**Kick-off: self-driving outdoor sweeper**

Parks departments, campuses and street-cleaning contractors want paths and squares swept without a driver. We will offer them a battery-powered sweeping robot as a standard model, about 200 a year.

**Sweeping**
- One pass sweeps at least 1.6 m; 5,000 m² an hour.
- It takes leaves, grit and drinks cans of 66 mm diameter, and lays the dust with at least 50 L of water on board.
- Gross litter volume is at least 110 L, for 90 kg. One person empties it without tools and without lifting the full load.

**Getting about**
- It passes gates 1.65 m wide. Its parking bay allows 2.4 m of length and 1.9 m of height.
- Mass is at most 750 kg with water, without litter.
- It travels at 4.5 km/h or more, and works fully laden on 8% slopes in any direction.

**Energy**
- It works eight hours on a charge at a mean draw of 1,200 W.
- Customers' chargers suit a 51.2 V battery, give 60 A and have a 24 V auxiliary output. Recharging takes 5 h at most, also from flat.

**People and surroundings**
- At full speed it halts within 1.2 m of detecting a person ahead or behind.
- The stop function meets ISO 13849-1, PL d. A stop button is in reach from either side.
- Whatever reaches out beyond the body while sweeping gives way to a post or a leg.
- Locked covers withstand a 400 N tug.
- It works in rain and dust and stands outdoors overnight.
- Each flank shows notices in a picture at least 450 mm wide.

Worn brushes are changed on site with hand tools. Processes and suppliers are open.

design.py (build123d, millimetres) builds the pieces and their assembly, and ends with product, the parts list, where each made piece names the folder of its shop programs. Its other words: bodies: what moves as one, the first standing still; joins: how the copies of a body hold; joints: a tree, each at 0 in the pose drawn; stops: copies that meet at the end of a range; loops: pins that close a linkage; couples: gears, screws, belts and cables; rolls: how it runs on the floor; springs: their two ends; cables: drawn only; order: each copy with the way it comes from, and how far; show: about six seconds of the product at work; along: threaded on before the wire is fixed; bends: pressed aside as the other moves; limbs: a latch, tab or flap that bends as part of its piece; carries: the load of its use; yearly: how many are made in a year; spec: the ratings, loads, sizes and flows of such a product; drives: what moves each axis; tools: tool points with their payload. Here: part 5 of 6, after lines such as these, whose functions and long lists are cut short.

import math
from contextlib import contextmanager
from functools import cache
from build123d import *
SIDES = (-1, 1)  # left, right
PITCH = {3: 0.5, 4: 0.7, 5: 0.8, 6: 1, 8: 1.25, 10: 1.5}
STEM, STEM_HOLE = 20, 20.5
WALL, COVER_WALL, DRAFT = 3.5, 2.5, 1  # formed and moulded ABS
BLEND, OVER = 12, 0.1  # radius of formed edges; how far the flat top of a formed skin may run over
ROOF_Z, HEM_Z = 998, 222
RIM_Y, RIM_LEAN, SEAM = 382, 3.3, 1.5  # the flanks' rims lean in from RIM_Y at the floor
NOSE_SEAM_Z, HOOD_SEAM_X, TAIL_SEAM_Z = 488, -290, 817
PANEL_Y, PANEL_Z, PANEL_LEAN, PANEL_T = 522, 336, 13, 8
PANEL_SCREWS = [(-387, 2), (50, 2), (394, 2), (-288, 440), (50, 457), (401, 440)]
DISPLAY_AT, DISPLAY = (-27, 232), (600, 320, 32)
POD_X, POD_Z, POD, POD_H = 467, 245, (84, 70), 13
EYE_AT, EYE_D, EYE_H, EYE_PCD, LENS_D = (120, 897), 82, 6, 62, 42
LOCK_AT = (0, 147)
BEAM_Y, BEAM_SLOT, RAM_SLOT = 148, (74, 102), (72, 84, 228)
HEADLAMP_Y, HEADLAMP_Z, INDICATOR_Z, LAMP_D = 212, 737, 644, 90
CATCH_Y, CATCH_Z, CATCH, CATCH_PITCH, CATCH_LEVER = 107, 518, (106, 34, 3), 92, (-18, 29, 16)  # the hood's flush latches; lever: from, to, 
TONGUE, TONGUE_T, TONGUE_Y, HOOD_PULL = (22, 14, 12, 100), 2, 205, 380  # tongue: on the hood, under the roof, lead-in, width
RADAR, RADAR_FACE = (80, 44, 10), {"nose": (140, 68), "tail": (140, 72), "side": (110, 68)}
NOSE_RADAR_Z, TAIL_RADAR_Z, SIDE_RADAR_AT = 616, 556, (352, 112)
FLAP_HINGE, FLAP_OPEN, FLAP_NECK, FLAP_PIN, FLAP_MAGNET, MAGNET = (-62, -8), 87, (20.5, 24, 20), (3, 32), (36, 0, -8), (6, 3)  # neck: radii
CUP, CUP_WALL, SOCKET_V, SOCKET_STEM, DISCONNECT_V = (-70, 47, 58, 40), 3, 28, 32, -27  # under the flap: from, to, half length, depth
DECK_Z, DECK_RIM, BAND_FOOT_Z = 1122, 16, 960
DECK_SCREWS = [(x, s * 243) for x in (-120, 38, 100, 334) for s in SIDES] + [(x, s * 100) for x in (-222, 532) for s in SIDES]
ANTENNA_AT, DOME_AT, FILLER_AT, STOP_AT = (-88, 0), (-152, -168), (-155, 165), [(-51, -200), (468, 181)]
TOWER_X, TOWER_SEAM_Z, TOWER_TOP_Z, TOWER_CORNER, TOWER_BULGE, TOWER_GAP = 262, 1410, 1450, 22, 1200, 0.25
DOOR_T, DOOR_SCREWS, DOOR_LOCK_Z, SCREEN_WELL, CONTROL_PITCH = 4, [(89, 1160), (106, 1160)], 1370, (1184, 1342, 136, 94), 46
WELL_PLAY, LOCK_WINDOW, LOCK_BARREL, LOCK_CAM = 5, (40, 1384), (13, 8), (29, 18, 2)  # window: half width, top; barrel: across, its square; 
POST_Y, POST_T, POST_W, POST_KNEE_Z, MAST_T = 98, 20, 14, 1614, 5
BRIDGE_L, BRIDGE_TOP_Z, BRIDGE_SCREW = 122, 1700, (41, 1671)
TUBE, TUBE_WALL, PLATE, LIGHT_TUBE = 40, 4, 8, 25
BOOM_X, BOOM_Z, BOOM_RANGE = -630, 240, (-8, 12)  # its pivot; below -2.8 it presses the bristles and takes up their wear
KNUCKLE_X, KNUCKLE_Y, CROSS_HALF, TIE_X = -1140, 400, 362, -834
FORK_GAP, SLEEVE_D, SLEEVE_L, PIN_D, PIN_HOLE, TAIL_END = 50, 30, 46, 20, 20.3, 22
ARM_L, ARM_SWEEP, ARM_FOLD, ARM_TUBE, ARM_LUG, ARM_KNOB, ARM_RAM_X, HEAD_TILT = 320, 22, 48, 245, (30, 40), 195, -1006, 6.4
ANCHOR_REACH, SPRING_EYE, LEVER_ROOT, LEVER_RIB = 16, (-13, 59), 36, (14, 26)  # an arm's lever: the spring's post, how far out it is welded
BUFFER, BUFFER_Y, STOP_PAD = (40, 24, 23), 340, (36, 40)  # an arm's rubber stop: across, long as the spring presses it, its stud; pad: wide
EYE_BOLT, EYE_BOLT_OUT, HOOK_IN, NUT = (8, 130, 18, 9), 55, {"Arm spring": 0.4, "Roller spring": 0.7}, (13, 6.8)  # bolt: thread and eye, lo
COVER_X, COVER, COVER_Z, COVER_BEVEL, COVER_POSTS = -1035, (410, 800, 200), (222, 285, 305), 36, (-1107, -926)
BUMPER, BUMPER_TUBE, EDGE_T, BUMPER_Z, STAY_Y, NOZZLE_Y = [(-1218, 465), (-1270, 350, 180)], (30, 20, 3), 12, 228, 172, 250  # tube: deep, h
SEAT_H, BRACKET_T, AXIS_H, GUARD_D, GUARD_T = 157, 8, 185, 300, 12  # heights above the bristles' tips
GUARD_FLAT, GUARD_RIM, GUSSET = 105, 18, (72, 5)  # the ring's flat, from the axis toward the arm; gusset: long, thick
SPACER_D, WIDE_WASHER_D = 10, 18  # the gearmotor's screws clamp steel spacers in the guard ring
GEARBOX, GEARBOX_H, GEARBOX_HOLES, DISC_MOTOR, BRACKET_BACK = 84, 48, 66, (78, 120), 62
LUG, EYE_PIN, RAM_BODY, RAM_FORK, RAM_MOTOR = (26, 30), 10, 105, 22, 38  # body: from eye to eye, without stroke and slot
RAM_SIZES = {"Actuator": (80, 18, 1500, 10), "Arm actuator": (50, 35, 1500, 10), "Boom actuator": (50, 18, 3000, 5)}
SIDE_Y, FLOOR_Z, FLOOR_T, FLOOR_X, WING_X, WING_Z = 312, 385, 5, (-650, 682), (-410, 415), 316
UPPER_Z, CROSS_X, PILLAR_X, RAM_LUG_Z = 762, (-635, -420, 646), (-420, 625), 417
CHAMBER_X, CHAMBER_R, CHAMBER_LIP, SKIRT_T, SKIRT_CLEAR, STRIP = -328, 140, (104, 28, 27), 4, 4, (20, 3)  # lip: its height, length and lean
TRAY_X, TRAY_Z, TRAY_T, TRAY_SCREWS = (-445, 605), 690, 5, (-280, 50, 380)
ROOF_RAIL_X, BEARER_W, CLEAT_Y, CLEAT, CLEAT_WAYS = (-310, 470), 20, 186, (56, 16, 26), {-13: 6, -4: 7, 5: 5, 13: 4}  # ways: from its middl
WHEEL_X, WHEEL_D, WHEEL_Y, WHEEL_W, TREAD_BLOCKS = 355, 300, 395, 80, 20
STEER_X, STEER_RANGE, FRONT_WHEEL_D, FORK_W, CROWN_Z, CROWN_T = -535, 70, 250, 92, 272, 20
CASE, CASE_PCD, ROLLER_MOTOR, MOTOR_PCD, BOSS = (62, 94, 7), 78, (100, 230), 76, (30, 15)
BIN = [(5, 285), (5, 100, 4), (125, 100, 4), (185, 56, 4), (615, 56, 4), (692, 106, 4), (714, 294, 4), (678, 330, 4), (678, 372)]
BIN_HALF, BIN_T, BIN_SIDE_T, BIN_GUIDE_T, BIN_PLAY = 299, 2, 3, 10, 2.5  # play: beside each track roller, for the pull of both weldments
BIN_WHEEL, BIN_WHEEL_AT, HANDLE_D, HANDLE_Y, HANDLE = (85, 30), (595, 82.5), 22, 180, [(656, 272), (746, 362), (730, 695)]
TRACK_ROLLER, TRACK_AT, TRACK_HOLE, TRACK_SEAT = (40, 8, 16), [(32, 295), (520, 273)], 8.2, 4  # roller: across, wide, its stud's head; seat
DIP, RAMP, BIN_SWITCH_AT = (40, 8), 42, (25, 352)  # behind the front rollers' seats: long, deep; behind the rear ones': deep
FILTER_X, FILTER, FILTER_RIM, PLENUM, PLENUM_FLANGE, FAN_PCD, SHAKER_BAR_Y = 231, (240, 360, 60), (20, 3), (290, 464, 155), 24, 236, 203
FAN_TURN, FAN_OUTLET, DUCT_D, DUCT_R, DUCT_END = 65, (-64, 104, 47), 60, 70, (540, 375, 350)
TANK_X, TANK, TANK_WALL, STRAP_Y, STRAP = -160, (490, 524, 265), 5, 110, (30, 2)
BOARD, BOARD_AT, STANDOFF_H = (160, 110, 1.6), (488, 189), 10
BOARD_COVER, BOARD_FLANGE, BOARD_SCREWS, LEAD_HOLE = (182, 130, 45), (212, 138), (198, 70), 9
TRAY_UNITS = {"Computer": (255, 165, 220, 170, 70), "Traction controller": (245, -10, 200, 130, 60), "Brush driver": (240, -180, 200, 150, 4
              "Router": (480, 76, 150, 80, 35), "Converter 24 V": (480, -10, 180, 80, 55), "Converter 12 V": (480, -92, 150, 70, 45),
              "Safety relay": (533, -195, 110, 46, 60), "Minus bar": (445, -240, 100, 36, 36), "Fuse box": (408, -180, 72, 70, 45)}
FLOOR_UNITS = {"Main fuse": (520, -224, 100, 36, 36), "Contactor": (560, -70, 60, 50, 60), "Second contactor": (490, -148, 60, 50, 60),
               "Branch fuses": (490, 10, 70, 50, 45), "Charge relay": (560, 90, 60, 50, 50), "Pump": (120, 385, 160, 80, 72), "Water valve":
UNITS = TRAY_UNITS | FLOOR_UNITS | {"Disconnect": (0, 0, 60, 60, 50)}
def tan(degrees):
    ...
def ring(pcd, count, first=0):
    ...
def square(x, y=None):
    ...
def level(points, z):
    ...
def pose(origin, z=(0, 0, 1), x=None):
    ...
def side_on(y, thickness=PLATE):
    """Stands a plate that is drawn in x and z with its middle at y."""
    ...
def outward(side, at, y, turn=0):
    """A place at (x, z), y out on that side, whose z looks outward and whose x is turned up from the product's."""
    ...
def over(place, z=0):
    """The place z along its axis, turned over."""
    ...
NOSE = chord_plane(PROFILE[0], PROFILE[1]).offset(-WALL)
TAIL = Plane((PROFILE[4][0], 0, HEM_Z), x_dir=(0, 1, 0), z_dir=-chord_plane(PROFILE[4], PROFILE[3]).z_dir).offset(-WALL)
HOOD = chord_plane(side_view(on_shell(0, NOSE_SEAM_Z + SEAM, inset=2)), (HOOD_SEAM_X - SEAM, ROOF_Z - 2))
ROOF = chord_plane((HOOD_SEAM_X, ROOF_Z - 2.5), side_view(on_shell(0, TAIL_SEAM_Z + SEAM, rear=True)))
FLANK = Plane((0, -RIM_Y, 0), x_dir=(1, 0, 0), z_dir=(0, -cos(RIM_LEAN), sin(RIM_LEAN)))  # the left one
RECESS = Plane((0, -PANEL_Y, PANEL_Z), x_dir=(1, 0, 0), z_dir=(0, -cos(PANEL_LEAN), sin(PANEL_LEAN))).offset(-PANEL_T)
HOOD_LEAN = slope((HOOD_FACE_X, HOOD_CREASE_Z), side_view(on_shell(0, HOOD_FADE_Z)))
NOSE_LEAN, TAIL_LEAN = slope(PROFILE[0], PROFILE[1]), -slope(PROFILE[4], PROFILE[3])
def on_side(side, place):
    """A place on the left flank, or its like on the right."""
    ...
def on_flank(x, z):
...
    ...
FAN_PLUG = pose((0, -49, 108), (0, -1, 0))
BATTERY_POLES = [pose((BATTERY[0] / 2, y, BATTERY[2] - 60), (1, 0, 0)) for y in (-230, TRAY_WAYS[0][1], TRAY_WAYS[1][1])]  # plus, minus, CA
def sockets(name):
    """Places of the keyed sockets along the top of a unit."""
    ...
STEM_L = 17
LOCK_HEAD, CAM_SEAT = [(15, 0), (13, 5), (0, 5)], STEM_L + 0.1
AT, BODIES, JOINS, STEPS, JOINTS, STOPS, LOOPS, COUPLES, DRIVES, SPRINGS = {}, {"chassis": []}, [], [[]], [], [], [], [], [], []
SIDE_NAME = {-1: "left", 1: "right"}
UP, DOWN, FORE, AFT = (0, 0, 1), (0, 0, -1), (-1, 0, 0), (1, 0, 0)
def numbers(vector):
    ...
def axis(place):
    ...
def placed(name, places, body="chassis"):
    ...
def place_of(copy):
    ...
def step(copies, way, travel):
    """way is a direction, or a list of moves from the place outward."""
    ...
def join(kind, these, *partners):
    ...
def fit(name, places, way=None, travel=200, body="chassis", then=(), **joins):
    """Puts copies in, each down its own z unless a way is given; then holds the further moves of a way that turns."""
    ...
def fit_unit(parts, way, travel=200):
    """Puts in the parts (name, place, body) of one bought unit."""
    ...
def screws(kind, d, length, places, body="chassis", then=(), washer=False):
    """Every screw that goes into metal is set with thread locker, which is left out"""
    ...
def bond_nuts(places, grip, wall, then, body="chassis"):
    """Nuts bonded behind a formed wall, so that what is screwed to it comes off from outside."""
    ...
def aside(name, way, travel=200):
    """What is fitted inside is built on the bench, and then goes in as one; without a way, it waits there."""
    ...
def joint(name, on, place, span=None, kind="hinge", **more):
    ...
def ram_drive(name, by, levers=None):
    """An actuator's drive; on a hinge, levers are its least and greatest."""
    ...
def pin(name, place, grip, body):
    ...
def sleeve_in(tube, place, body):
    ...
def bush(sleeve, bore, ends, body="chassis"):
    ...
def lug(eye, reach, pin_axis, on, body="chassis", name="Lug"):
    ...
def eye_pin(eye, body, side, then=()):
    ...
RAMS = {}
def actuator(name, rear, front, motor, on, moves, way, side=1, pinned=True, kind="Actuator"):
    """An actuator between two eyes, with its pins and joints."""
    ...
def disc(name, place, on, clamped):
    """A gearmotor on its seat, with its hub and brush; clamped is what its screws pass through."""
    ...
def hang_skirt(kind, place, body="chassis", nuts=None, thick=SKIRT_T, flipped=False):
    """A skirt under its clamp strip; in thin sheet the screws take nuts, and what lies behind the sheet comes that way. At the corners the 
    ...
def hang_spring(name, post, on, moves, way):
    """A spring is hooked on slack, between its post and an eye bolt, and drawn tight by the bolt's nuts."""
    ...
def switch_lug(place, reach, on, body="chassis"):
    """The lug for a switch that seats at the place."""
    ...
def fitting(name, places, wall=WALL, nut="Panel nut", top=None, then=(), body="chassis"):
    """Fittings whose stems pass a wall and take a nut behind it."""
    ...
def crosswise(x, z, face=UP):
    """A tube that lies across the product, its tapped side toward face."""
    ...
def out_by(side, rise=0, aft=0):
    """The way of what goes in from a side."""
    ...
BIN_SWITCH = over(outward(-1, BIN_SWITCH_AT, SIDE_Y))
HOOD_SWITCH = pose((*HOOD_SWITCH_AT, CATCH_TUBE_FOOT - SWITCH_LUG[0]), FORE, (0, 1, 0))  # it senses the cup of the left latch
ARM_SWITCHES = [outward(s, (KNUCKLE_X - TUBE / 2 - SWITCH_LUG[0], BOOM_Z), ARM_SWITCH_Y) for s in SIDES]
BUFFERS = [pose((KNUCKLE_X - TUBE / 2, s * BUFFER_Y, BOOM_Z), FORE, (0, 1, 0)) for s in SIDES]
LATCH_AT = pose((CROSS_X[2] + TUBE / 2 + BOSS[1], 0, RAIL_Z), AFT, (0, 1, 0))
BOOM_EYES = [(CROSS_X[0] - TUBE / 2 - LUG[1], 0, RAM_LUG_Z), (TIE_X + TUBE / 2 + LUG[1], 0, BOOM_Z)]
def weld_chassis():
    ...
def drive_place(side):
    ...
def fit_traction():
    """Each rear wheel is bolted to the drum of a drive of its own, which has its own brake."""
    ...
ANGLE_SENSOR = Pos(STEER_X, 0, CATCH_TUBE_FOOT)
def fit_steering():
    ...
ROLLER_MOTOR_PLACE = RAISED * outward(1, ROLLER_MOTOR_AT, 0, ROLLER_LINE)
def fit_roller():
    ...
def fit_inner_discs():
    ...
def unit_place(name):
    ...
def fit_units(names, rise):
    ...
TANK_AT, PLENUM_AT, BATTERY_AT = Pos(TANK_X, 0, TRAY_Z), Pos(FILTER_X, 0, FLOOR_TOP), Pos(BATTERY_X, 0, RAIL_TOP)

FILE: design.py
def fit_inside():
    fit("Grommet", Pos(*FLOOR_WAY, FLOOR_TOP), travel=20, snap="Floor-1")
    fit("Battery", BATTERY_AT, out_by(-1, 2))
    for place in level(BATTERY_FEET, 6):
        screws("Cap", 8, 16, BATTERY_AT * place, then=out_by(-1, 60))
    across = PLENUM_AT * Rot(0, 0, 90)
    fit("Shaker bar", across, out_by(1, 45))
    screws("Button", 5, 10, [across * p for p in level(square(2 * SHAKER_BAR_Y, 50), TRAY_T)], then=out_by(1, 200))
    fit("Shaker", across * Pos(0, 0, SHAKER_Z), out_by(1, 10))
    screws("Button", 5, 8, [across * Pos(0, s * 28, SHAKER_Z + 3) for s in SIDES])
    fan_screws = [PLENUM_AT * p for p in level(ring(FAN_PCD, 4, FAN_TURN), PLENUM[2] + 3)]
    with aside("plenum", out_by(1, 110)):
        plenum = fit("Plenum", PLENUM_AT)
        bond_nuts(fan_screws, 3 + WALL, plenum, [(0, 0, -200)])
        fit("Lead grommet", PLENUM_AT * Pos(0, -170, PLENUM[2]), travel=20, snap=plenum)
    for s in SIDES:
        screws("Button", 5, 10, [PLENUM_AT * p for p in level(PLENUM_SCREWS, WALL) if s * p.position.Y > 0], then=out_by(s, 260))
    fit("Fan", PLENUM_AT * Pos(0, 0, PLENUM[2]), out_by(1, 3))
    screws("Button", 4, 12, fan_screws, then=out_by(1, 130))
    fit_units(FLOOR_UNITS, 80)
    with aside("duct", (0, 1, 0), 400):
        duct = fit("Duct", Pos())
        fit("Duct clip", PLENUM_AT * Pos(0, 0, PLENUM[2]) * pose(FAN_OUTLET, (0, 1, 0), UP) * Pos(0, 0, 8), (0, -1, 0), 30, clamp=duct)
    join("clamp", duct, "Fan-1")
    fit("Filter", Pos(FILTER_X, 0, FLOOR_Z), DOWN, 450)
    screws("Button", 5, 8, [over(Pos(FILTER_X + x, y, FLOOR_Z - FILTER_RIM[1])) for x, y in FILTER_SCREWS])
    with aside("tray", out_by(1, TRAY_SEAT_Z - TRAY_Z + 12)):
        fit("Grommet", level(TRAY_WAYS, TRAY_Z), travel=20, snap=fit("Tray", Pos()))
    with aside("tank", FORE, 900):
        tank = fit("Tank", TANK_AT)
        fit("Strainer", TANK_AT * TANK_OUTLET, travel=50, snap=tank)
        fit("Filler seal", TANK_AT * TANK_MOUTH, travel=20, snap=tank)
        fit("Strap", [TANK_AT * Pos(0, s * STRAP_Y) for s in SIDES], travel=300)
    screws("Button", 5, 8, level(STRAP_FEET[:2], TRAY_Z + STRAP[1]), then=[(-600, 0, 0)])
    screws("Button", 5, 8, level(STRAP_FEET[2:], TRAY_Z + STRAP[1]), then=out_by(1, 150))
    fit_units(TRAY_UNITS, 125)
    board = Pos(*BOARD_AT, TRAY_Z)
    fit("Standoff", [board * Pos(*p) for p in BOARD_HOLES], travel=20)
    fit("Board", board * Pos(0, 0, STANDOFF_H), out_by(1, 115))
    screws("Cap", 3, 6, [board * p for p in level(BOARD_HOLES, STANDOFF_H + BOARD[2])], then=out_by(1, 110))
    fit("Board gasket", board, out_by(1, 125))
    lid = board * Pos(0, 0, SKIRT_T)
    with aside("board cover", out_by(1, 125)):
        fit("Lead grommet", [lid * p for p in level(BOARD_PLUGS.values(), BOARD_COVER[2])], travel=20, snap=fit("Board cover", lid))
    screws("Button", 5, 12, [lid * p for p in level(square(*BOARD_SCREWS), WALL + 2 * OVER)], then=out_by(1, 125))
    for s in SIDES:
        display = on_side(s, WEB.location * Pos(*DISPLAY_AT))
        with aside(f"{SIDE_NAME[s]} display", (0, s, 0), 400):
            carrier = fit(f"{SIDE_NAME[s].title()} carrier", Pos())
            fit("Grommet", over(on_side(s, WEB.location * Pos(*SIDE_RADAR_AT))), travel=20, snap=carrier)
            fit("Display", display, tuple(axis(over(display))), 60)
            screws("Button", 5, 8, [over(display * p) for p in level(DISPLAY_EARS, -3)])
        screws("Cap", 8, 20, [Pos(x, s * RAIL_Y, TRAY_SEAT_Z + 2 * TRAY_T) for x in TRAY_SCREWS], then=out_by(s, 60))


def head_place(side):
    return arm_place(side) * Pos(ARM_L, 0) * Rot(-side * HEAD_TILT, 0, 0) * Pos(0, 0, -AXIS_H)


def nozzle_place(side):
    return outward(side, (KNUCKLE_X, BOOM_Z - FORK_GAP / 2 - LUG[1]), NOZZLE_Y + PLATE / 2)

def fit_boom():
    pivots = [pose((BOOM_X, s * BEAM_Y, BOOM_Z), (0, s, 0), FORE) for s in SIDES]
    anchors = [(ARM_RAM_X, s * (BEAM_Y + TUBE / 2 + ANCHOR_REACH), BOOM_Z) for s in SIDES]
    with aside("boom", FORE, 400):
        cross = fit("Boom bar", crosswise(KNUCKLE_X, BOOM_Z), body="boom")
        beams = fit("Beam", pivots, AFT, body="boom", weld=cross)
        sleeves = sleeve_in(beams, pivots, "boom")
        tie = fit("Boom tie", crosswise(TIE_X, BOOM_Z), body="boom", weld=beams)
        lug(BOOM_EYES[1], AFT, (0, 1, 0), tie, "boom")
        for s, beam, anchor, switch in zip(SIDES, beams, anchors, ARM_SWITCHES):
            lug(anchor, (0, s, 0), UP, beam, "boom", "Anchor lug")
            fit("Spring anchor", side_on((bolt_place("Arm spring", arm_post(s)) * Pos(0, 0, EYE_BOLT_OUT + PLATE / 2)).position.Y), FORE, 60, "boom", weld=cross)
            switch_lug(switch, FORE, cross, "boom")
            lug((nozzle_place(s) * Pos(0, 0, -PLATE / 2)).position, DOWN, (0, 1, 0), cross, "boom")
            for k in SIDES:
                fit("Knuckle", pose((KNUCKLE_X, s * KNUCKLE_Y, BOOM_Z + k * FORK_GAP / 2), (0, 0, k), (0, s, 0)), body="boom", weld=cross)
            fit("Cover post", [Pos(x, s * BEAM_Y, BOOM_Z + TUBE / 2) for x in COVER_POSTS], body="boom", weld=beam)
        stays = fit("Bumper stay", [side_on(s * STAY_Y) for s in SIDES], FORE, body="boom", weld=cross)
        bumper = fit("Bumper", Pos(0, 0, BUMPER_Z), FORE, body="boom", weld=stays)
        fit("Safety edge", Pos(0, 0, BUMPER_Z), FORE, body="boom", glue=bumper)
        for sleeve, pivot in zip(sleeves, pivots):
            bush(sleeve, PIN_D, [pivot * Pos(0, 0, SLEEVE_L / 2), over(pivot, -SLEEVE_L / 2)], "boom")
        for s in SIDES:
            fit("Nozzle", nozzle_place(s), travel=30, body="boom")
            fit("Nozzle nut", nozzle_place(s) * Pos(0, 0, -PLATE), (0, -s, 0), 20, "boom")
        fitting("Arm switch", ARM_SWITCHES, PLATE, body="boom")
        buffers = fit("Buffer", BUFFERS, travel=30, body="boom")
        for s, seat in zip(SIDES, BUFFERS):
            fit("Stud nut", over(seat, -TUBE_WALL), travel=BUFFER[2] - TUBE_WALL + 1, body="boom", then=[(0, s * 200, 0)])
        ram = actuator("boom", *BOOM_EYES, FORE, "chassis", "boom", UP, pinned=False, kind="Boom actuator")
    for pivot in pivots:
        fit("Shim pack 20", [pivot * Pos(0, 0, FORK_GAP / 2), over(pivot, -FORK_GAP / 2)], AFT, 30, then=[(0, 0, -400)])
        pin("Boom pin", pivot * Pos(0, 0, HANGER_GAP / 2 + PLATE), HANGER_GAP + 2 * PLATE, "chassis")
    joint("boom", "chassis", outward(1, (BOOM_X, BOOM_Z), 0), BOOM_RANGE)
    eye_pin(RAMS["boom"], "boom ram", 1)
    ram_drive("boom", ram, (125, 141))
    for s, anchor, buffer in zip(SIDES, anchors, buffers):
        arm, pivot, head = f"{SIDE_NAME[s]} arm", arm_place(s), head_place(s)
        eye, along = (pivot * Pos(ARM_LUG[0], -s * (TUBE / 2 + ARM_LUG[1]))).position, tuple(Plane(pivot).x_dir)
        with aside(arm, tuple(Plane(pivot * Rot(0, 0, -s * ARM_FOLD)).x_dir)):  # it goes in folded, and is swung out onto its stop
            tube = fit("Arm tube", pivot * Rot(90 - 90 * s, 0, 0), body=arm)
            sleeve = sleeve_in(tube, pivot, arm)
            lug(eye, Plane(pivot).y_dir * -s, UP, tube, arm, "Arm lug")
            lever = fit("Spring lever", place_of(tube[0]) * Pos(0, 0, -PLATE / 2), tuple(Plane(pivot).y_dir * s), 60, arm, weld=tube)
            fit("Spring post", arm_post(s), travel=30, body=arm, weld=lever)
            stop_pad = fit("Stop pad", place_of(buffer) * Pos(0, 0, BUFFER[1]), (0, -s, 0), 60, arm, weld=lever)
            bush(sleeve, PIN_D, [pivot * Pos(0, 0, SLEEVE_L / 2), over(pivot, -SLEEVE_L / 2)], arm)
        STEPS[-1][-1]["turn"] = {"at": numbers(pivot.position), "axis": [0, 0, -s], "angle": ARM_FOLD}
        pin("Pivot pin", pivot * Pos(0, 0, FORK_GAP / 2 + PLATE), FORK_GAP + 2 * PLATE, "boom")
        # The spring holds the arm out against its rubber stop, and the actuator runs on to its end, which frees the pin in the slot. At a post or a leg
        # the arm swings back, its pin runs along the slot, and its pad leaves the switch; let go, it flies out onto the rubber
        joint(arm, "boom", pose(pivot.position, (0, 0, -s)), (0, ARM_FOLD))
        STOPS.append({"joint": arm, "at": 0, "between": [stop_pad[0], buffer]})
        ram_drive(arm, actuator(arm, anchor, eye, AFT, "boom", arm, [(50, s * 14, 0), (0, 0, 200)], -s, kind="Arm actuator"), (23, 62))
        hang_spring("Arm spring", arm_post(s), "boom", arm, DOWN)
        with aside(f"{SIDE_NAME[s]} front disc", along):
            bracket = fit("Head bracket", head, body=arm)
            fit("Gusset", [head * side_on(k * (BRACKET_HALF + GUSSET[1] / 2), GUSSET[1]) for k in SIDES], tuple(axis(head)), 100, arm, weld=bracket)
            fit("Spigot", place_of(tube[0]) * pose((ARM_L - BRACKET_BACK, 0, 0), FORE, (0, 1, 0)), travel=30, body=arm, weld=bracket)
            disc(f"{SIDE_NAME[s]} front disc", head, arm, BRACKET_T + GUARD_T)
        fit("Knob", place_of(tube[0]) * KNOB_AT, travel=30, body=arm)
    cover = Pos(COVER_X, 0, COVER_Z[0])
    fit("Boom cover", cover, [(0, 0, 90), (-600, 0, 0)], body="boom")
    screws("Cap", 6, 16, [cover * p for p in level(COVER_FIX, COVER_Z[2] - COVER_Z[0])], "boom", washer=True)


RADARS = {}


def radar(kind, place, lean, wall, body="chassis"):
    """A radar in its cover, which is screwed on from behind."""
    seat = place * Pos(0, 0, OVER) * radar_seat(lean) * Pos(0, 0, -2.55)
    RADARS[kind, len(RADARS)] = place
    with aside(f"radar {len(RADARS)}", tuple(axis(place)), 60):
        cover = fit(f"{kind.title()} radar cover", place * Pos(0, 0, OVER), body=body)
        fit("Radar", seat, tuple(axis(over(place))), 60, body, glue=cover)
    screws("Tapping", 4.2, 19 if wall > WALL else 13, [over(place * p, -wall) for p in radar_screws(kind)], body)


def fit_hood():
    with aside("hood", FORE, 400):
        hood = fit("Hood", HOOD.location, body="hood")
        fit("Hood tongue", [Pos(HOOD_SEAM_X - SEAM, s * TONGUE_Y, ROOF_Z - WALL - 0.15) for s in SIDES], DOWN, 30, "hood", [(100, 0, 0)], glue=hood)
        bond_nuts(CATCH_FIX, CATCH[2] + WALL, hood, [(100, 0, 0)], "hood")
        fitting("Headlamp", HEADLAMPS, body="hood")
        fitting("Lamp base", INDICATORS, top="Amber lens", body="hood")
        radar("nose", NOSE_RADAR, HOOD_LEAN, WALL, "hood")
    levers = [f"{SIDE_NAME[s]} hood latch" for s in SIDES]
    JOINTS.append({"name": "hood", "type": "slide", "on": "chassis", "moves": "hood", "at": [HOOD_SEAM_X, 0, ROOF_Z], "axis": list(FORE), "range": [0, HOOD_PULL], "comes_out": True,
                   "after": dict.fromkeys(levers, 90)})
    for lever, place in zip(levers, CATCHES):  # each is swung in, pawl first
        heel, way = place * pose((CATCH[0] / 2, 0, 0), (0, 1, 0)), place * Rot(0, 50, 0)
        unit = fit_unit([("Hood latch", place, "hood"), ("Latch lever", place, lever)], tuple(-Plane(way).x_dir), 90)
        STEPS[-1][-1]["turn"] = {"at": numbers(heel.position), "axis": axis(heel), "angle": 50}
        joint(lever, "hood", place * through_catch(0), (0, 90), holds_by=unit)
    screws("Button", 4, 12, CATCH_FIX, "hood")


def fit_shell():
    fit("Band", BAND.location, travel=500)
    switch_screws = [unit_place("Disconnect") * p for p in level(unit_feet("Disconnect"), 3)]
    hinge, magnet = FLAP_AT * through_hinge(FLAP_PIN[1]), FLAP_AT * Pos(*FLAP_MAGNET)
    with aside("socket cup", None):
        cup = fit("Socket cup", FLAP_AT)
        fitting("Charge socket", [FLAP_AT * SOCKET_SEAT], CUP_WALL, "Socket nut")
        bond_nuts(switch_screws, 3 + CUP_WALL, cup, [Plane(FLAP_AT).z_dir * 60])
        fit("Magnet", magnet * Pos(0, 0, -MAGNET[1]), travel=20, glue=cup)
    with aside("flap", None):
        fit("Magnet", magnet, tuple(axis(over(magnet))), 20, "flap", glue=fit("Flap", FLAP_AT, body="flap"))
    with aside("socket cup and flap", None):
        step(["@socket cup"], UP, 200)
        step(["@flap"], tuple(axis(FLAP_AT)), 60)
        fit("Flap pin", hinge * Pos(0, 0, -FLAP_PIN[1]), travel=FLAP_PIN[1] + 2, press=cup, then=[Plane(FLAP_AT).z_dir * 60])
    with aside("roof", UP, 600):
        roof = fit("Roof", ROOF.location)
        step(["@socket cup and flap"], -ROOF.z_dir, 150)
    join("glue", cup, roof)
    joint("flap", "chassis", over(hinge, -FLAP_PIN[1] / 2), (0, FLAP_OPEN), holds_by="hand")
    screws("Flange", 5, 10, ROOF_FIX)
    fit("Disconnect", unit_place("Disconnect"), travel=45, then=[(-70, 0, 0), *out_by(1, 45)])
    screws("Button", 4, 12, switch_screws, then=[Plane(FLAP_AT).z_dir * -70, *out_by(1, 50)])
    bead = placed("Sealant", BAND.location)
    STEPS[-1].append({"put": bead, "in_place": "poured"})
    join("glue", bead, roof, "Band-1")
    with aside("tail", AFT):
        tail = fit("Tail", TAIL.location)
        for row, lens in zip(TAIL_LAMPS, ("Red lens", "Amber lens", "Clear lens")):
            fitting("Lamp base", [place * Pos(0, 0, OVER) for place in row], WALL + OVER, top=lens)
        radar("tail", TAIL_RADAR, TAIL_LEAN, WALL)
        fit("Speaker", [place * Pos(0, 0, -WALL - 0.05) for place in ROSETTES], tuple(-TAIL.z_dir), 40, glue=tail)
    screws("Flange", 5, 10, TAIL_FIX)
    fit("Nose", NOSE.location, [(-80, 0, 45), (0, 0, 900)])
    screws("Flange", 5, 10, NOSE_FIX)
    fit_hood()
    for s in SIDES:
        panel, eye = on_side(s, RECESS.location), on_flank(*EYE_AT)
        with aside(f"{SIDE_NAME[s]} flank", (0, s, 0), 400):
            skin = fit(f"{SIDE_NAME[s].title()} flank", on_side(s, FLANK.location))
            fit("Seam seal", FLANK.location if s < 0 else on_side(s, FLANK.location) * Pos(0, 0, -SEAM) * Rot(0, 180, 0), (0, -s, 0), 30, glue=skin)
            fitting("Sonar", [on_side(s, place * Pos(0, 0, POD_H)) for place in pods()])
            if s < 0:
                fit("Fisheye", eye, tuple(axis(over(eye))), 30)
                fit("Eye ring", eye, travel=30)
                screws("Button", 4, 16, [eye * p * Pos(0, 0, EYE_H) for p in EYE_SCREWS])
        screws("Button", 8, 16, on_side(s, on_flank(*LOCK_AT)), washer=True)
        with aside(f"{SIDE_NAME[s]} panel", tuple(axis(panel)), 100):
            fit("Black panel", panel if s < 0 else on_side(s, RECESS.location) * Pos(0, 0, PANEL_T) * Rot(0, 180, 0))
            radar("side", on_side(s, SIDE_RADAR), PANEL_LEAN, PANEL_T)
        for length, points in ((25, PANEL_SCREWS[:3]), (20, PANEL_SCREWS[3:])):
            screws("Flange", 5, length, [on_side(s, RECESS.location * p) for p in level(points, PANEL_T)])


LIDAR_AT = Pos(TOWER_X, 0, TOWER_TOP_Z)
BRIDGE_CAMERA = over(Pos(TOWER_X, 0, BRIDGE_TOP_Z - 3.05))


def fit_tower():
    band = ["Band-1"]
    for port in PORTS:
        fitting("Port camera", [port], then=[(0, 0, 600)])
    fit("Stereo camera", VISOR_AT, [tuple(-Plane(VISOR_AT).z_dir * 60), (0, 0, 500)], glue=band)
    fit("Visor", VISOR_AT * Pos(0, 0, 0.05), travel=30, glue=band)
    with aside("deck", UP, 550):
        fit("Deck", DECK.location)
        for name, points, more in (("Antenna", [ANTENNA_AT], {}), ("Dome", [DOME_AT], {}), ("Filler", [FILLER_AT], {"nut": "Filler nut"}), ("Stop body", STOP_AT, {"nut": "Stop nut", "top": "Stop head"})):
            fitting(name, level(points, DECK_Z + OVER), WALL + OVER, **more)
    screws("Button", 4, 12, level(DECK_SCREWS, DECK_Z + OVER))
    at, lock = TOWER.location, TOWER.location * DOOR_LOCK
    with aside("tower", UP, 350):
        tower = fit("Tower", at)
        fit("Tower disc", [at * place for place in TOWER_DISCS], travel=30, glue=tower)
        for places, thick in ((LID_FIX, COVER_WALL), (DOOR_FIX, DOOR_T)):
            bond_nuts([at * place for place in places], thick + WALL, tower, [(0, 0, -350)])
        with aside("tower door", AFT, 100):
            door = fit("Tower door", at)
            fit("Door gasket", at, FORE, 100, glue=door)
            fit("Screen", at * SCREEN * Pos(0, 0, 0.05), AFT, 100, glue=door)
            fitting("Button", [at * place for place in DOOR_BUTTONS], 3)
            fitting("Key switch", [at * KEY_SWITCH], 3)
            unit = fit_unit([("Door lock", lock, "chassis"), ("Lock barrel", lock, "door lock")], tuple(axis(lock)), 50)
            fit("Panel nut", lock * Pos(0, 0, -DOOR_T - 0.1), tuple(axis(over(lock))), 18)
        fit("Lock cam", lock, tuple(axis(over(lock))), 60, "door lock", [(0, 0, -350)])
        screws("Flange", 5, 10, over(lock, -CAM_SEAT - LOCK_CAM[2]), "door lock", [(-60, 0, 0), (0, 0, -350)])  # the driver comes through the hand hole
        fit("Tower lid", at, FORE, 60)
        screws("Button", 4, 12, [at * place for place in LID_FIX + DOOR_FIX])
    joint("door lock", "chassis", lock, (0, 90), holds_by=unit)
    bead = placed("Tower sealant", at)
    STEPS[-1].append({"put": bead, "in_place": "poured"})
    join("glue", bead, tower, "Deck-1")
    with aside("tower cap", UP):
        fit("Camera bush", at * Pos(0, POST_Y - 22, CAP_TOP), travel=20, glue=fit("Tower cap", at))
        fit("Lidar", LIDAR_AT)
        screws("Cap", 5, 12, [over(LIDAR_AT * place, -WALL) for place in LIDAR_FIX])
        fit("Bridge post", [pose((TOWER_X - s * POST_T / 2, 0, 0), (s, 0, 0), (0, s, 0)) for s in SIDES], UP)
        plate = fit("Bridge plate", Pos(TOWER_X, 0, TOWER_SEAM_Z), DOWN)
        screws("Cap", 6, 16, [over(place_of(plate[0]) * Pos(*p)) for p in POST_FEET])
    screws("Cap", 5, 45, [LIDAR_AT * place * Pos(0, 0, -6) for place in CAP_FIX])
    with aside("bridge", UP):
        cap = fit("Bridge cap", Pos(TOWER_X, 0))
        fit("Bridge camera", BRIDGE_CAMERA, travel=60, glue=cap)
    screws("Cap", 4, 60, [Pos(TOWER_X, 0) * place * Pos(0, 0, 0.1) for place in BRIDGE_FIX])


def fit_bin():
    with aside("bin", AFT, 800):
        shell = fit("Bin shell", Pos(), body="bin")
        handle = fit("Handle", Pos(), tuple(axis(BIN_SHOULDER)), body="bin", weld=shell)
        plate = fit("Handle plate", over(pose((HANDLE[0][0], 0, HANDLE[0][1]), axis(BIN_SHOULDER), (0, 1, 0))), FORE, body="bin", weld=handle)
        sides = [fit("Bin side", side_on(s * (BIN_HALF - BIN_SIDE_T / 2), BIN_SIDE_T), (0, s, 0), body="bin", weld=(shell, plate))[0] for s in SIDES]
        fit("Bin rim", Pos(0, 0, BIN_TOP), body="bin", weld=(shell, sides))
        feet = {s: {"wheel": outward(s, BIN_WHEEL_AT, BIN_HALF), "roller": over(outward(s, BIN_ROLLER_AT, BIN_IN))} for s in SIDES}
        for s, side in zip(SIDES, sides):
            fit("Boss", feet[s].values(), body="bin", weld=side)
        for s in SIDES:
            for kind, foot in feet[s].items():
                stud, wheel = foot * Pos(0, 0, BOSS[1]), f"{SIDE_NAME[s]} bin {kind}"
                fit(f"Bin {kind}", stud * Pos(0, 0, BIN_WHEEL[1] / 2 + 0.1), body=wheel)
                fit("Shoulder screw 30", stud, body="bin")
                joint(wheel, "bin", stud)
            for end, centre in zip(("front", "rear"), TRACK_AT):
                stud, roller = outward(s, centre, BIN_HALF), f"{SIDE_NAME[s]} {end} track roller"
                fit_unit([("Track stud", stud, "bin"), ("Track roller", stud, roller)], (0, s, 0), 30)
                fit("Stud nut", over(stud, -BIN_SIDE_T), travel=40, body="bin", then=[(0, 0, 200)])
                joint(roller, "bin", stud)
        hang_skirt("rear", REAR_SKIRT, "bin", (60, 0, 400))
    washer = fit("Wave washer", LATCH_AT, travel=30)
    latch = fit("Latch", LATCH_AT * Pos(0, 0, WAVE_WASHER[3]), [(0, 0, 0.1), (60, 0, 0)], body="latch")
    fit("Shoulder screw 10", LATCH_AT, travel=60)
    joint("latch", "chassis", LATCH_AT, holds_by=washer + latch)
    # On its way out the bin rolls down the guides' ramps, off its seal and onto its four wheels; the slide is straight
    JOINTS.insert(0, {"name": "bin", "type": "slide", "on": "chassis", "moves": "bin", "at": [BIN_BACK, 0, TRACK_AT[0][1]], "axis": list(AFT), "range": [0, BIN_BACK - BIN[0][0] + 60], "comes_out": True, "after": {"latch": 90}})


for stage in (weld_chassis, fit_traction, fit_roller, fit_inner_discs, fit_inside, fit_steering, fit_boom, fit_shell, fit_tower, fit_bin):
    stage()


# ---- Cables and hoses
# 51.2 V, 150 A: battery plus, main fuse, disconnect (its key is under the flap), first contactor; battery minus, minus bar. Every load returns to that bar.
# 51.2 V, ahead of the contactors: branch fuses. 10 A feeds the 12 V converter; 80 A the charge relay and, behind it, the socket (80 A, for a charge of 60), which is dead until
#   the charger's own 24 V, on the socket's auxiliary pair, shuts the relay: so a flat battery takes a charge. The relay's auxiliary contact tells the board (pilot).
#   The socket's other pair goes to the traction controller's interlock, so that the robot stands while plugged in. The converter runs only while the key switch
#   is on, and turns itself off under 46 V. Without power, a lever on each wheel drive frees its brake.
# 51.2 V switched, 120 A: two contactors in series feed the traction controller (two wheel drives, 40 A peak each, each with brake and encoder; bin switch; arm switches;
#   the king pin's angle sensor) and, from its bus terminal, the fuse box: roller motor (36 A peak, 40 A fuse), steering servo (8 A, with brake and encoder, 10 A),
#   fan (8 A, 10 A) and 24 V converter (32 A, 40 A). The box passes plus, minus and CAN on to each. With the bin out, if servo and king pin disagree, or if an arm
#   leaves its switch while its actuator stands out, the drives stand.
# 24 V switched, 60 A, by a lead of 16 mm2 for each pole: brush driver; four disc motors (8 A each, 14 A peak, with Hall sensors) and six actuators (2.5 A each, with end switches and
#   potentiometer). They set how deep the brushes hang, by the brushes' currents; over a bump the brushes ride up in the actuators' slots.
# 24 V steady, 6 A: board; pump, valve, shaker, lamps (front and rear indicators each from a plug of their own), buttons, key switch and the safety relay. That reads
#   both stop buttons, in series in each of two pulsed channels, the bumper's safety edge, the hood switch and the stop outputs of the nose and tail radars, and holds
#   one contactor by each output. The radars' zones reach 1.5 m beyond bumper and tail; the relay passes over them only while the traction controller signals less than
#   0.02 m/s, from which the edge's 12 mm are enough, and over the tail's, where there is no edge, only while it also signals that the robot stands or moves forward. A stop cuts every drive and the brakes fall in; it is reset by the start button, and only if both contactors'
#   mirror contacts show that they have opened.
# 12 V steady, 14 A: computer and router; the computer feeds and reads lidar, cameras, radars, sonars, screen, displays and speakers.

CABLES, TAKEN = [], {}


def take(what):
    TAKEN[what] = TAKEN.get(what, -1) + 1
    return TAKEN[what]


def socket(name):
    """The next free socket of a unit, or a terminal block of the board."""
    if name in BOARD_PLUGS and name not in UNITS:
        return on_board(name)
    return unit_place(name) * sockets(name)[take(name)] * Pos(0, 0, 8)


def on_board(name):
    return Pos(*BOARD_AT, TRAY_Z + STANDOFF_H + BOARD[2]) * Pos(*BOARD_PLUGS[name], 9.2)  # on its header


def stem(place, length=STEM_L):
    return over(place, -length)


def cable(d, start, corners, end, body="chassis", finish="black rubber", home="chassis"):
    """From a connector on home to one on body, bent round corners: points of home, or (body, point). It leaves each connector straight."""
    reach = 3.4 * d + 3
    marks = [(home, start.position)] + [(c[0], Vector(c[1])) if isinstance(tuple(c)[0], str) else (home, Vector(c)) for c in corners] + [(body, end.position)]
    for k, place in ((1, start), (-1, end)):
        if (marks[k if k > 0 else -2][1] - place.position).get_angle(Plane(place).z_dir) > 1:
            marks.insert(k, (marks[0 if k > 0 else -1][0], (place * Pos(0, 0, reach)).position))
    legs = [b - a for (_, a), (_, b) in zip(marks, marks[1:])]
    cuts = [0] + [max(3.4 * d * tan(u.get_angle(v) / 2), d) for u, v in zip(legs, legs[1:])] + [0]
    room = [(leg.length - 1) / (a + b) for leg, a, b in zip(legs, cuts, cuts[1:])]
    through = [[home, numbers(start.position), axis(start)]]
    for k, (owner, here) in enumerate(marks[1:-1]):
        cut, u, v = cuts[k + 1] * min(1, room[k], room[k + 1]), legs[k].normalized(), legs[k + 1].normalized()
        through += [[owner, [round(n, 1) for n in point], numbers(way)] for point, way in ((here - u * cut, u), (here + v * cut, v))]
    CABLES.append({"d": d, "finish": finish, "through": through + [[body, numbers(end.position), axis(over(end))]]})


def above(place, z):
    return place.position.X, place.position.Y, z


def link(d, start, end, finish="black rubber"):
    """A lead between two connectors on the tray."""
    z = 815 + 6 * (take("loft") % 10)
    cable(d, start, [above(start, z), above(end, z)], end, finish=finish)


def lane(start, side, x):
    """From a connector on the tray, along the top of an upper rail to x."""
    k = take(side)
    y, z = side * (282 + 11 * (4 - k % 5)), 824 + 11 * (k // 5)
    return [above(start, z), (start.position.X, y, z), (x, y, z)]


def to_nose(start, y, z):
    """Along a lane, then down ahead of the tank at y."""
    way = lane(start, 1 if y > 0 else -1, -462 - 7 * (take(("nose", y > 0)) % 3))
    x, _, high = way[-1]
    return way + [(x, y, high), (x, y, z)]


def to_side(start, side, x, z):
    """Along a lane, then down outside the rails at x."""
    way = lane(start, side, x)
    return way[:2 if abs(start.position.X - x) > 120 else 1] + [(x + 70, *way[-1][1:])] * (x < 0) + [(x, side * 338, way[-1][2]), (x, side * 338, z)]


def under_tray(start, way, z, offset=0):
    x, y = TRAY_WAYS[way]
    return [above(start, 830 + offset), (x + offset, y, 830 + offset), (x + offset, y, z)]


def riser(start, y, z):
    """From a unit on the floor, up behind the tray at y."""
    low = 500 + 12 * (take("riser") % 5)
    return [above(start, low), (TRAY_X[1] + 14, y, low), (TRAY_X[1] + 14, y, z)]


def to_boom(side, d, z):
    """Over the front cross tube, through the cleat's way for that diameter, and out through the nose beside a beam."""
    x, y = CROSS_X[0] - TUBE / 2 - CLEAT_OUT, CLEAT_Y + next(at for at, size in CLEAT_WAYS.items() if size == d)
    return [(x, side * y, 447), (x, side * y, 335), ("boom", (-740, side * 177, z)), ("boom", (-900, side * 177, z))]


def past_belt(side, y):
    """High over the steering belt, and down well ahead of it onto the front cross tube."""
    return [(-580, side * y, 526), (-630, side * y, 526), (-630, side * y, 447)]


def run_out(d, name, way, end, body="chassis", finish="black rubber"):
    """A cable from a unit's next socket; way gives its corners."""
    start = socket(name) if isinstance(name, str) else name
    cable(d, start, way(start), end, body, finish)


def chain_up(d, places):
    """Loops on from one fitting to the next."""
    for a, b in zip(places, places[1:]):
        cable(d, a, [], b)


def rise(d, name, y, end, z=815, finish="black rubber"):
    """A cable from a unit on the floor to a connector on the tray."""
    run_out(d, name, lambda start: riser(start, y, z) + [above(end, z)], end, finish=finish)

def wire_power():
    poles, red = [BATTERY_AT * place * Pos(0, 0, 8) for place in BATTERY_POLES], "red rubber"
    run_out(11, "Main fuse", lambda start: [above(start, poles[0].position.Z)], poles[0], finish=red)
    for name, y in (("Main fuse", 92), ("Contactor", 78)):
        end = socket("Disconnect")
        run_out(11, name, lambda start: riser(start, y, 770) + [(500, y, 770), (450, end.position.Y, 780)], end, finish=red)
    for k, (d, a, b) in enumerate(((11, "Contactor", "Second contactor"), (9, "Contactor", "Branch fuses"), (9, "Branch fuses", "Charge relay"))):
        start, end = socket(a), socket(b)
        cable(d, start, [above(start, 570 + 12 * k), above(end, 570 + 12 * k)], end, finish=red)
    end = socket("Second contactor")
    run_out(11, "Traction controller", lambda start: under_tray(start, 2, 620) + [above(end, 540)], end, finish=red)
    for k, d, name, finish in ((1, 11, "Minus bar", "black rubber"), (2, 5, "Computer", "grey rubber")):
        run_out(d, name, lambda start: under_tray(start, k - 1, poles[k].position.Z, -7 * (k == 2)), poles[k], finish=finish)
    for d, a, b in ((11, "Minus bar", "Traction controller"), (11, "Minus bar", "Fuse box"), (5, "Minus bar", "Converter 12 V"), (5, "Traction controller", "Fuse box"),
                    (9, "Fuse box", "Converter 24 V"), (9, "Converter 24 V", "Brush driver"), (6, "Converter 12 V", "Computer"), (5, "Converter 12 V", "Router"), (5, "Converter 12 V", "Supply"),
                    (5, "Computer", "Router"), (5, "Computer", "CAN"), (5, "Computer", "Traction controller"), (5, "Traction controller", "Brush driver"), (5, "Safety", "Safety relay"),
                    (4, "Traction controller", "Safety relay")):
        link(d, socket(a), socket(b))
    for d, a, b in ((11, "Traction controller", "Fuse box"), (9, "Fuse box", "Converter 24 V"), (9, "Converter 24 V", "Brush driver")):
        link(d, socket(a), socket(b), red)
    rise(5, "Branch fuses", -60, socket("Converter 12 V"), finish=red)
    rise(5, "Contactor", -110, socket("Safety relay"))
    rise(5, "Second contactor", -120, socket("Safety relay"))
    rise(5, "Charge relay", 38, socket("Pilot"), 790)
    plus, minus, auxiliary, interlock = (stem(FLAP_AT * SOCKET_SEAT * Pos(*p)) for p in ring(20, 4))
    run_out(9, "Charge relay", lambda start: riser(start, 62, 790) + [(500, 62, 850)], plus, finish=red)
    run_out(5, "Charge relay", lambda start: riser(start, 50, 800) + [(500, 50, 880), (490, auxiliary.position.Y, 880)], auxiliary)
    for d, name, end in ((9, "Minus bar", minus), (4, "Traction controller", interlock)):
        run_out(d, name, lambda start: [above(start, 880), (490, end.position.Y, 880)], end)
    for s in SIDES:
        end = drive_place(s) * DRIVE_PLUG * Pos(0, 0, 20)
        run_out(13, "Traction controller", lambda start: to_side(start, s, 470, 330) + [(WHEEL_X, s * 338, 330), above(end, 280)], end, finish="orange rubber")
    run_out(4, "Traction controller", lambda start: to_nose(start, -20, 620) + [above(ANGLE_SENSOR, 620)], ANGLE_SENSOR * Pos(0, 0, 12))
    run_out(8, "Fuse box", lambda start: to_nose(start, SERVO_Y, SERVO_PLUG.position.Z), Pos(STEER_X, SERVO_Y) * SERVO_PLUG * Pos(0, 0, 8))
    run_out(9, "Fuse box", lambda start: to_nose(start, FLOOR_WAY[1], 600)[:-1] + [(*FLOOR_WAY, 600), (*FLOOR_WAY, 350), (-462, -40, 330)], ROLLER_MOTOR_PLACE * ROLLER_PLUG * Pos(0, 0, 8), "roller lift")
    run_out(6, "Fuse box", lambda start: under_tray(start, 1, 653) + [(FILTER_X, TRAY_WAYS[1][1], 653)], PLENUM_AT * Pos(0, 0, PLENUM[2]) * FAN_PLUG * Pos(0, 0, 8))
    shaker = pose((FILTER_X, -50, FLOOR_TOP + SHAKER_Z + 22), (0, -1, 0))
    run_out(5, "Shaker", lambda start: under_tray(start, 1, 600, 7) + [(FILTER_X, -170, 600), (FILTER_X, -170, shaker.position.Z)], shaker)


def wire_brushes():
    ram_plug = lambda name: RAMS[name] * RAM_PLUG * Pos(0, 0, 4)
    run_out(5, "Brush driver", lambda start: to_nose(start, -104, 560) + [(-592, -104, 560), (-592, -104, 446), (-650, 0, 446)], ram_plug("boom"), "boom ram")
    run_out(5, "Brush driver", lambda start: to_side(start, 1, -452, 560) + [above(ram_plug("roller"), 560)], ram_plug("roller"), "roller ram")
    for s in SIDES:
        side = SIDE_NAME[s]
        run_out(5, "Brush driver", lambda start: to_nose(start, s * 228, 600) + [(LIFT_X, s * 228, 560), (LIFT_X, s * 228, 470)], ram_plug(f"{side} inner lift"), f"{side} inner lift ram")
        run_out(7, "Brush driver", lambda start: to_side(start, s, -462, 370) + [(-515, s * 300, 362), (f"{side} inner lift", (-537, s * 290, 295))], inner_disc(s) * DISC_PLUG * Pos(0, 0, 8), f"{side} inner lift")
        run_out(5, "Brush driver", lambda start: to_nose(start, s * 216, 545) + [(-590, s * 216, 545), (-590, s * 216, 447), (-630, s * 210, 447)] + to_boom(s, 5, 240) + [("boom", (-950, s * 177, 240))],
                ram_plug(f"{side} arm"), f"{side} arm ram")
        run_out(7, "Brush driver", lambda start: to_nose(start, s * 84, 545) + past_belt(s, 47) + to_boom(s, 7, 250) + [
            ("boom", (-950, s * 250, 274)), ("boom", (-1062, s * 330, 270)), ("boom", (-1062, s * 425, 268)), (f"{side} arm", (arm_place(s) * Pos(150, 0, 30)).position)],
                head_place(s) * DISC_PLUG * Pos(0, 0, 8), f"{side} arm")


def wire_water():
    hose, outlet = "#3a6ea5 rubber", TANK_AT * TANK_OUTLET * Pos(0, 0, 20)
    run_out(10, "Pump", lambda start: [above(start, 580), (-452, start.position.Y, 580), (-472, 230, 640), (-472, 40, 730)], outlet, finish=hose)
    start, end = socket("Pump"), socket("Water valve")
    cable(8, start, [above(start, 520), above(end, 520)], end, finish=hose)
    for s in SIDES:
        run_out(6, "Water valve", lambda start: [above(start, 540 + 6 * s), (-452, start.position.Y, 540 + 6 * s), (-476, s * 70, 540 + 6 * s)] + past_belt(s, 34) + to_boom(s, 6, 230) + [
            ("boom", (-960, s * 177, 185)), ("boom", (KNUCKLE_X, s * 177, 185))], stem(nozzle_place(s), 16), "boom", hose)
    for name, plug_name in (("Pump", "Pump"), ("Water valve", "Valve")):
        end = unit_place(name) * sockets(name)[-1] * Pos(0, 0, 8) if name == "Pump" else pose((UNITS[name][0], UNITS[name][1] - UNITS[name][3] / 2, 425), (0, -1, 0))
        run_out(5, on_board(plug_name), lambda start: to_side(start, 1, 440, 600) + [(end.position.X, 338, 600), (end.position.X, 338, 510 if name == "Pump" else 425)], end)


def wire_lamps():
    heads, turns = ([stem(place) for place in row] for row in (HEADLAMPS, INDICATORS))
    for name, row in (("Front lamps", heads), ("Indicators", turns)):
        run_out(5, name, lambda start: to_nose(start, row[1].position.Y + 10, row[1].position.Z - 60), row[1], "hood")  # these hang slack, and are unplugged once the hood is drawn forward
        cable(5, row[1], [(-500, s * HEADLAMP_Y, 735 if row is heads else 690) for s in SIDES[::-1]], row[0], "hood", home="hood")
    reds, ambers, clears = ([stem(place) for place in row] for row in TAIL_LAMPS)
    for name, row, y in (("Rear lamps", reds, 245), ("Rear indicators", ambers, 225)):
        z = row[1].position.Z
        run_out(5, name, lambda start: [above(start, 815), (625, y, 815), (625, y, z + 45)], row[1])
        cable(5, row[1], [(625, s * 200, z - 35) for s in SIDES[::-1]], row[0])
    for s, red, clear in zip(SIDES, reds, clears):
        cable(5, red, [(650, s * 235, z) for z in (620, 490)], clear)
    for place in ROSETTES:
        run_out(4, "Computer", lambda start: [above(start, 795), (610, place.position.Y, 775)], stem(place, WALL + 30))


def wire_sensors():
    def overhead(d, name, end, z, *corners):
        run_out(d, name, lambda start: [above(start, z), *corners], end)
    for (kind, _), place in RADARS.items():
        back = Plane(place * radar_seat({"nose": HOOD_LEAN, "tail": TAIL_LEAN, "side": PANEL_LEAN}[kind])).offset(-2.55 - RADAR[2])
        end, s = over(place, (back.origin - place.position).dot(back.z_dir) / back.z_dir.dot(Plane(place).z_dir)), 1 if place.position.Y > 0 else -1
        way = {"nose": lambda start: to_nose(start, math.copysign(8, start.position.Y), 640), "tail": lambda start: [above(start, 820), (628, 0, 820), (628, 0, 600)], "side": lambda start: to_side(start, s, 446, 600) + [(352, s * 400, 520)]}[kind]
        body = "hood" if kind == "nose" else "chassis"
        for name, aside_by in [("Computer", 0)] if kind == "side" else [("Computer", -2.2), ("Safety relay", 2.2)]:
            run_out(4, name, lambda start: way(start) + [(body, (place * Pos(aside_by, 0, -45)).position)], end * Pos(aside_by, 0), body)
    for s in SIDES:
        front, rear = (stem(on_side(s, place * Pos(0, 0, POD_H))) for place in pods())
        run_out(4, "Computer", lambda start: to_side(start, s, 452, 620) + [(POD_X, s * 470, 420), (POD_X, s * 480, 280)], rear)
        cable(4, rear, [(440, s * 480, 290), (-440, s * 480, 290)], front)
        run_out(6, "Computer", lambda start: to_side(start, s, 434, 680) + [(DISPLAY_AT[0], s * 338, 680)], over(on_side(s, WEB.location * Pos(*DISPLAY_AT)), -DISPLAY[2]))
    run_out(4, "Traction controller", lambda start: to_side(start, -1, 440, 560) + [(432, -358, 480), (432, -358, BIN_SWITCH_AT[1]), (BIN_SWITCH_AT[0], -358, BIN_SWITCH_AT[1])], stem(BIN_SWITCH))
    overhead(4, "Computer", stem(on_flank(*EYE_AT), 40), 900, (EYE_AT[0], -250, 900))
    overhead(4, "Computer", stem(VISOR_AT, WALL + 30), 1030, (-120, 30, 1030))
    for at in (ANTENNA_AT, DOME_AT):
        overhead(5, "Router", stem(Pos(*at, DECK_Z)), 1040, (*at, 1040))
    stops = [stem(Pos(*at, DECK_Z), 44) for at in STOP_AT]
    overhead(5, "Safety relay", stops[0], 890, (470, -200, 900), (460, -200, 1015), (*STOP_AT[0], 1015))
    cable(5, stops[0], [(*at, 1030) for at in STOP_AT], stops[1])
    overhead(5, "Safety relay", stops[1], 900, (*STOP_AT[1], 960))
    edge = over(Pos(BUMPER[1][0] - (BUMPER_TUBE[0] + EDGE_T) / 2 + 1, 0, BUMPER_Z + 1 - BUMPER_TUBE[1] / 2))
    run_out(4, "Safety relay", lambda start: to_nose(start, -200, 545) + [(-596, -180, 545), (-596, -180, 447)] + to_boom(-1, 4, 222) + [
        ("boom", (-940, -177, 200)), ("boom", (-1000, 0, 200)), ("boom", above(edge, 200))], edge, "boom")
    hood, (left, right) = stem(HOOD_SWITCH), [stem(place) for place in ARM_SWITCHES]
    run_out(4, "Safety relay", lambda start: to_nose(start, -60, 600) + [(-590, hood.position.Y, 600), (-590, hood.position.Y, hood.position.Z)], hood)
    x = right.position.X
    run_out(4, "Traction controller", lambda start: to_nose(start, 208, 545) + [(-596, 222, 545), (-596, 222, 447), (-630, 215, 447)] + to_boom(1, 4, 222) + [
        ("boom", point) for point in ((-940, 177, 200), (-1000, 110, 200), (-1090, 110, 200), (-1090, 110, 282), (x + 6, 110, 282), (x + 6, 190, 282), (x, 260, BOOM_Z))], right, "boom")
    cable(4, right, [(x, 260, BOOM_Z), (x - 4, 205, 275), (x - 4, -205, 275), (x, -260, BOOM_Z)], left, "boom", home="boom")
    overhead(7, "Computer", over(LIDAR_AT), 900, (TOWER_X - 34, 0, 950), (TOWER_X - 34, 0, 1010), (TOWER_X, 0, 1060), (TOWER_X, 0, 1400))
    overhead(3, "Computer", pose((TOWER_X, LENS_D / 2 - 2, 1648), (0, 1, 0)), 910, (TOWER_X - 28, 12, 950), (TOWER_X - 28, 12, 1010), (TOWER_X, 12, 1060), (TOWER_X, 12, 1428), (TOWER_X, POST_Y - 22, 1428), (TOWER_X, POST_Y - 22, 1465),
             (TOWER_X, POST_Y - 17, 1480), (TOWER_X, POST_Y - 14, POST_KNEE_Z - 4), (TOWER_X, 40, 1648))
    for port in PORTS:
        overhead(4, "Computer", stem(port), 1005, *[(200, 0, 1030)] * (port.position.Y < -1))
    overhead(5, "Computer", over(TOWER.location * SCREEN), 980, (325, 0, 1060), (325, 0, 1200))
    controls = [stem(TOWER.location * place) for place in DOOR_BUTTONS + [KEY_SWITCH]]
    overhead(4, "Panel", controls[0], 990, (315, -30, 1060), (312, -30, 1270))
    overhead(4, "Safety relay", controls[0], 906, (330, -60, 930), (308, -38, 1060), (305, -38, 1270))
    chain_up(4, controls)
    overhead(4, "Converter 12 V", controls[-1], 996, (315, 30, 1060), (312, 30, 1270))


for stage in (wire_power, wire_brushes, wire_water, wire_lamps, wire_sensors):
    stage()


# ---- What each piece is

BLACK, WHITE, S235 = "black paint", "white plastic", "mild steel S235"
MADE = {
    (S235, BLACK): "Floor, Side plate, Lower rail, Upper rail, Cross tube, Front tube, Catch tube, Keeper, Bearer, Pillar, Roof rail, Roof tie, Deck post, Mast post, Left hoop, Right hoop, "
                   "Deck frame, Mast plate, Head plate, Servo stand, Chamber wall, Hanger, Lug, Arm lug, Anchor lug, Spring lever, Lift bracket, Lift post, Guide tube, Boss, Bin guide, Flank stay, "
                   "Front strip, Side strip, Rear strip, Fork crown, Fork cheek, Sleeve, Beam, Arm tube, Boom bar, Boom tie, Knuckle, Bumper stay, Cover post, Head bracket, Spigot, "
                   "Left carriage, Right carriage, Lift arm, Motor arm, Roller tie, Guard post, Bin shell, Bin side, Bin rim, Handle plate, Handle, Latch, Tray, Left carrier, Right carrier, "
                   "Mouth, Mouth cheek, Corner strip, Cheek strip, Pivot boss, Switch lug, Spring post, Spring anchor, Spring bracket, Gusset, Stop pad",
    (S235, "zinc steel"): "End washer, Shaker bar, Strap, Steering head, Sensor arm, Bridge plate",
    ("structural steel S355", BLACK): "King pin, Bumper",
    ("steel C45", "zinc steel"): "Axle pin, Pivot pin, Boom pin, Roller shaft, Idler shaft",
    ("stainless steel 304", "stainless steel"): "Guide rod, Steady rod, Hood tongue",
    ("aluminium 6061-T6", "black anodised aluminium"): "Disc hub, Bearing case",
    ("aluminium 6061-T6", "#1f6fe0 anodised aluminium"): "Eye ring",
    ("aluminium 5052-H32", BLACK): "Bridge post",
    ("ABS", WHITE): "Left flank, Right flank, Hood, Nose, Tail, Roof, Deck, Tower, Nose radar cover, Tail radar cover, Tower lid, Tower door, Tower cap, Bridge cap",
    ("ABS", "#dcdcdc plastic"): "Tower disc",
    ("ABS", "black plastic"): "Band, Plenum, Side radar cover, Belt guard, Board cover",
    ("ABS", "#38383a plastic"): "Boom cover",
    ("acrylic", "black plastic"): "Black panel, Visor",  # the visor is smoked, and the cameras see through it
    ("PA12", "white paint"): "Flap, Socket cup",
    ("acetal (POM)", "black plastic"): "Guard ring",
    ("HDPE", WHITE): "Tank",
    ("rubber EPDM", "black rubber"): "Front skirt, Corner skirt, Cheek skirt, Side skirt, Rear skirt, Board gasket",
    ("foam", "black foam"): "Bin seal",
    ("FR4", "green"): "Board",
}


def thread(d, start, end, male=True, pitch=None, place=Pos()):
    return {"male": male, "d": d, "pitch": pitch or PITCH.get(d, 1.5), "from": numbers((place * Pos(0, 0, start)).position), "to": numbers((place * Pos(0, 0, end)).position)}


def tapped(d, depth, places):
    return [thread(d, 0, -depth, False, place=place) for place in places]


def nut_thread(d):
    return [thread(d, 0, -6, False)]


STEM_THREAD = [thread(STEM, 0, -STEM_L)]
HOOD_LATCH = "flush lever latch 106 x 34, grip 24, with key-locked push-button catch"
CAM_LOCK, TRACK = "cam lock M20, quarter turn, with cranked cam for a grip of 7.5, IP65", "track roller 40 x 8, PA6 tyre on a sealed ball bearing, M8 stud, 600 N"
GEARMOTOR = "geared motor 24 V 150 W, 28:1, 100 rpm, IP65, with Hall sensor"
ACTUATORS = {kind: f"linear actuator 24 V 60 W, {force} N, {speed} mm/s, stroke {stroke}, forked eyes, the rod's slotted {slot}, self-locking screw, end switches and potentiometer, IP65"
             for kind, (stroke, slot, force, speed) in RAM_SIZES.items()}
WHEEL_DRIVE = "hub drive with brushless motor 48 V 750 W, planetary gearbox 30:1, encoder and spring brake with hand release lever, for 500 kg, IP67"
SERVO = "steering servo 48 V 200 W with planetary gearbox 64:1, brake, absolute encoder and driver, IP65"
BRUSH_MOTOR = "brushless motor 48 V 750 W, 2200 rpm, with driver, IP65"
TAPER_BEARING, LAMP, STOP = "open taper roller bearing ISO 355 32010, 50 x 80 x 20, packed with grease", "round LED lamp 90, 24 V 3 W, IP67", "unibody emergency stop switch for a 22.3 hole, two NC contacts"
BALL_BEARING, SOCKET = "sealed double-row angular contact ball bearing 3205-2RS, 25 x 52 x 20.6", "touch-proof charging socket 58 V 80 A, two poles, an auxiliary pair for the charger's 24 V and an interlock pair, IP65"
BRUSH = "sweeper disc brush 490, PP bristles fused to a PP plate"
FILLER = "deck filler 40 with vented cap and downpipe"
# name: what is bought, material, finish, grams, threads
BOUGHT = {
    "Eye clip": ("DIN6799 8",), **{f"Washer {d}": (f"ISO7089 M{d}",) for d in (6, 8)}, "Lock nut": ("ISO7040 M5",), "Stud nut": ("ISO7040 M8",), "Nut": ("ISO4032 M8",),
    "Wide washer": ("wide washer 6.4 x 18 x 1.6, ISO 7093", "steel", "zinc steel", 2.8), "Spacer": (f"steel spacer sleeve 6.4 x {SPACER_D} x {GUARD_T}", "steel", "zinc steel", 4.4),
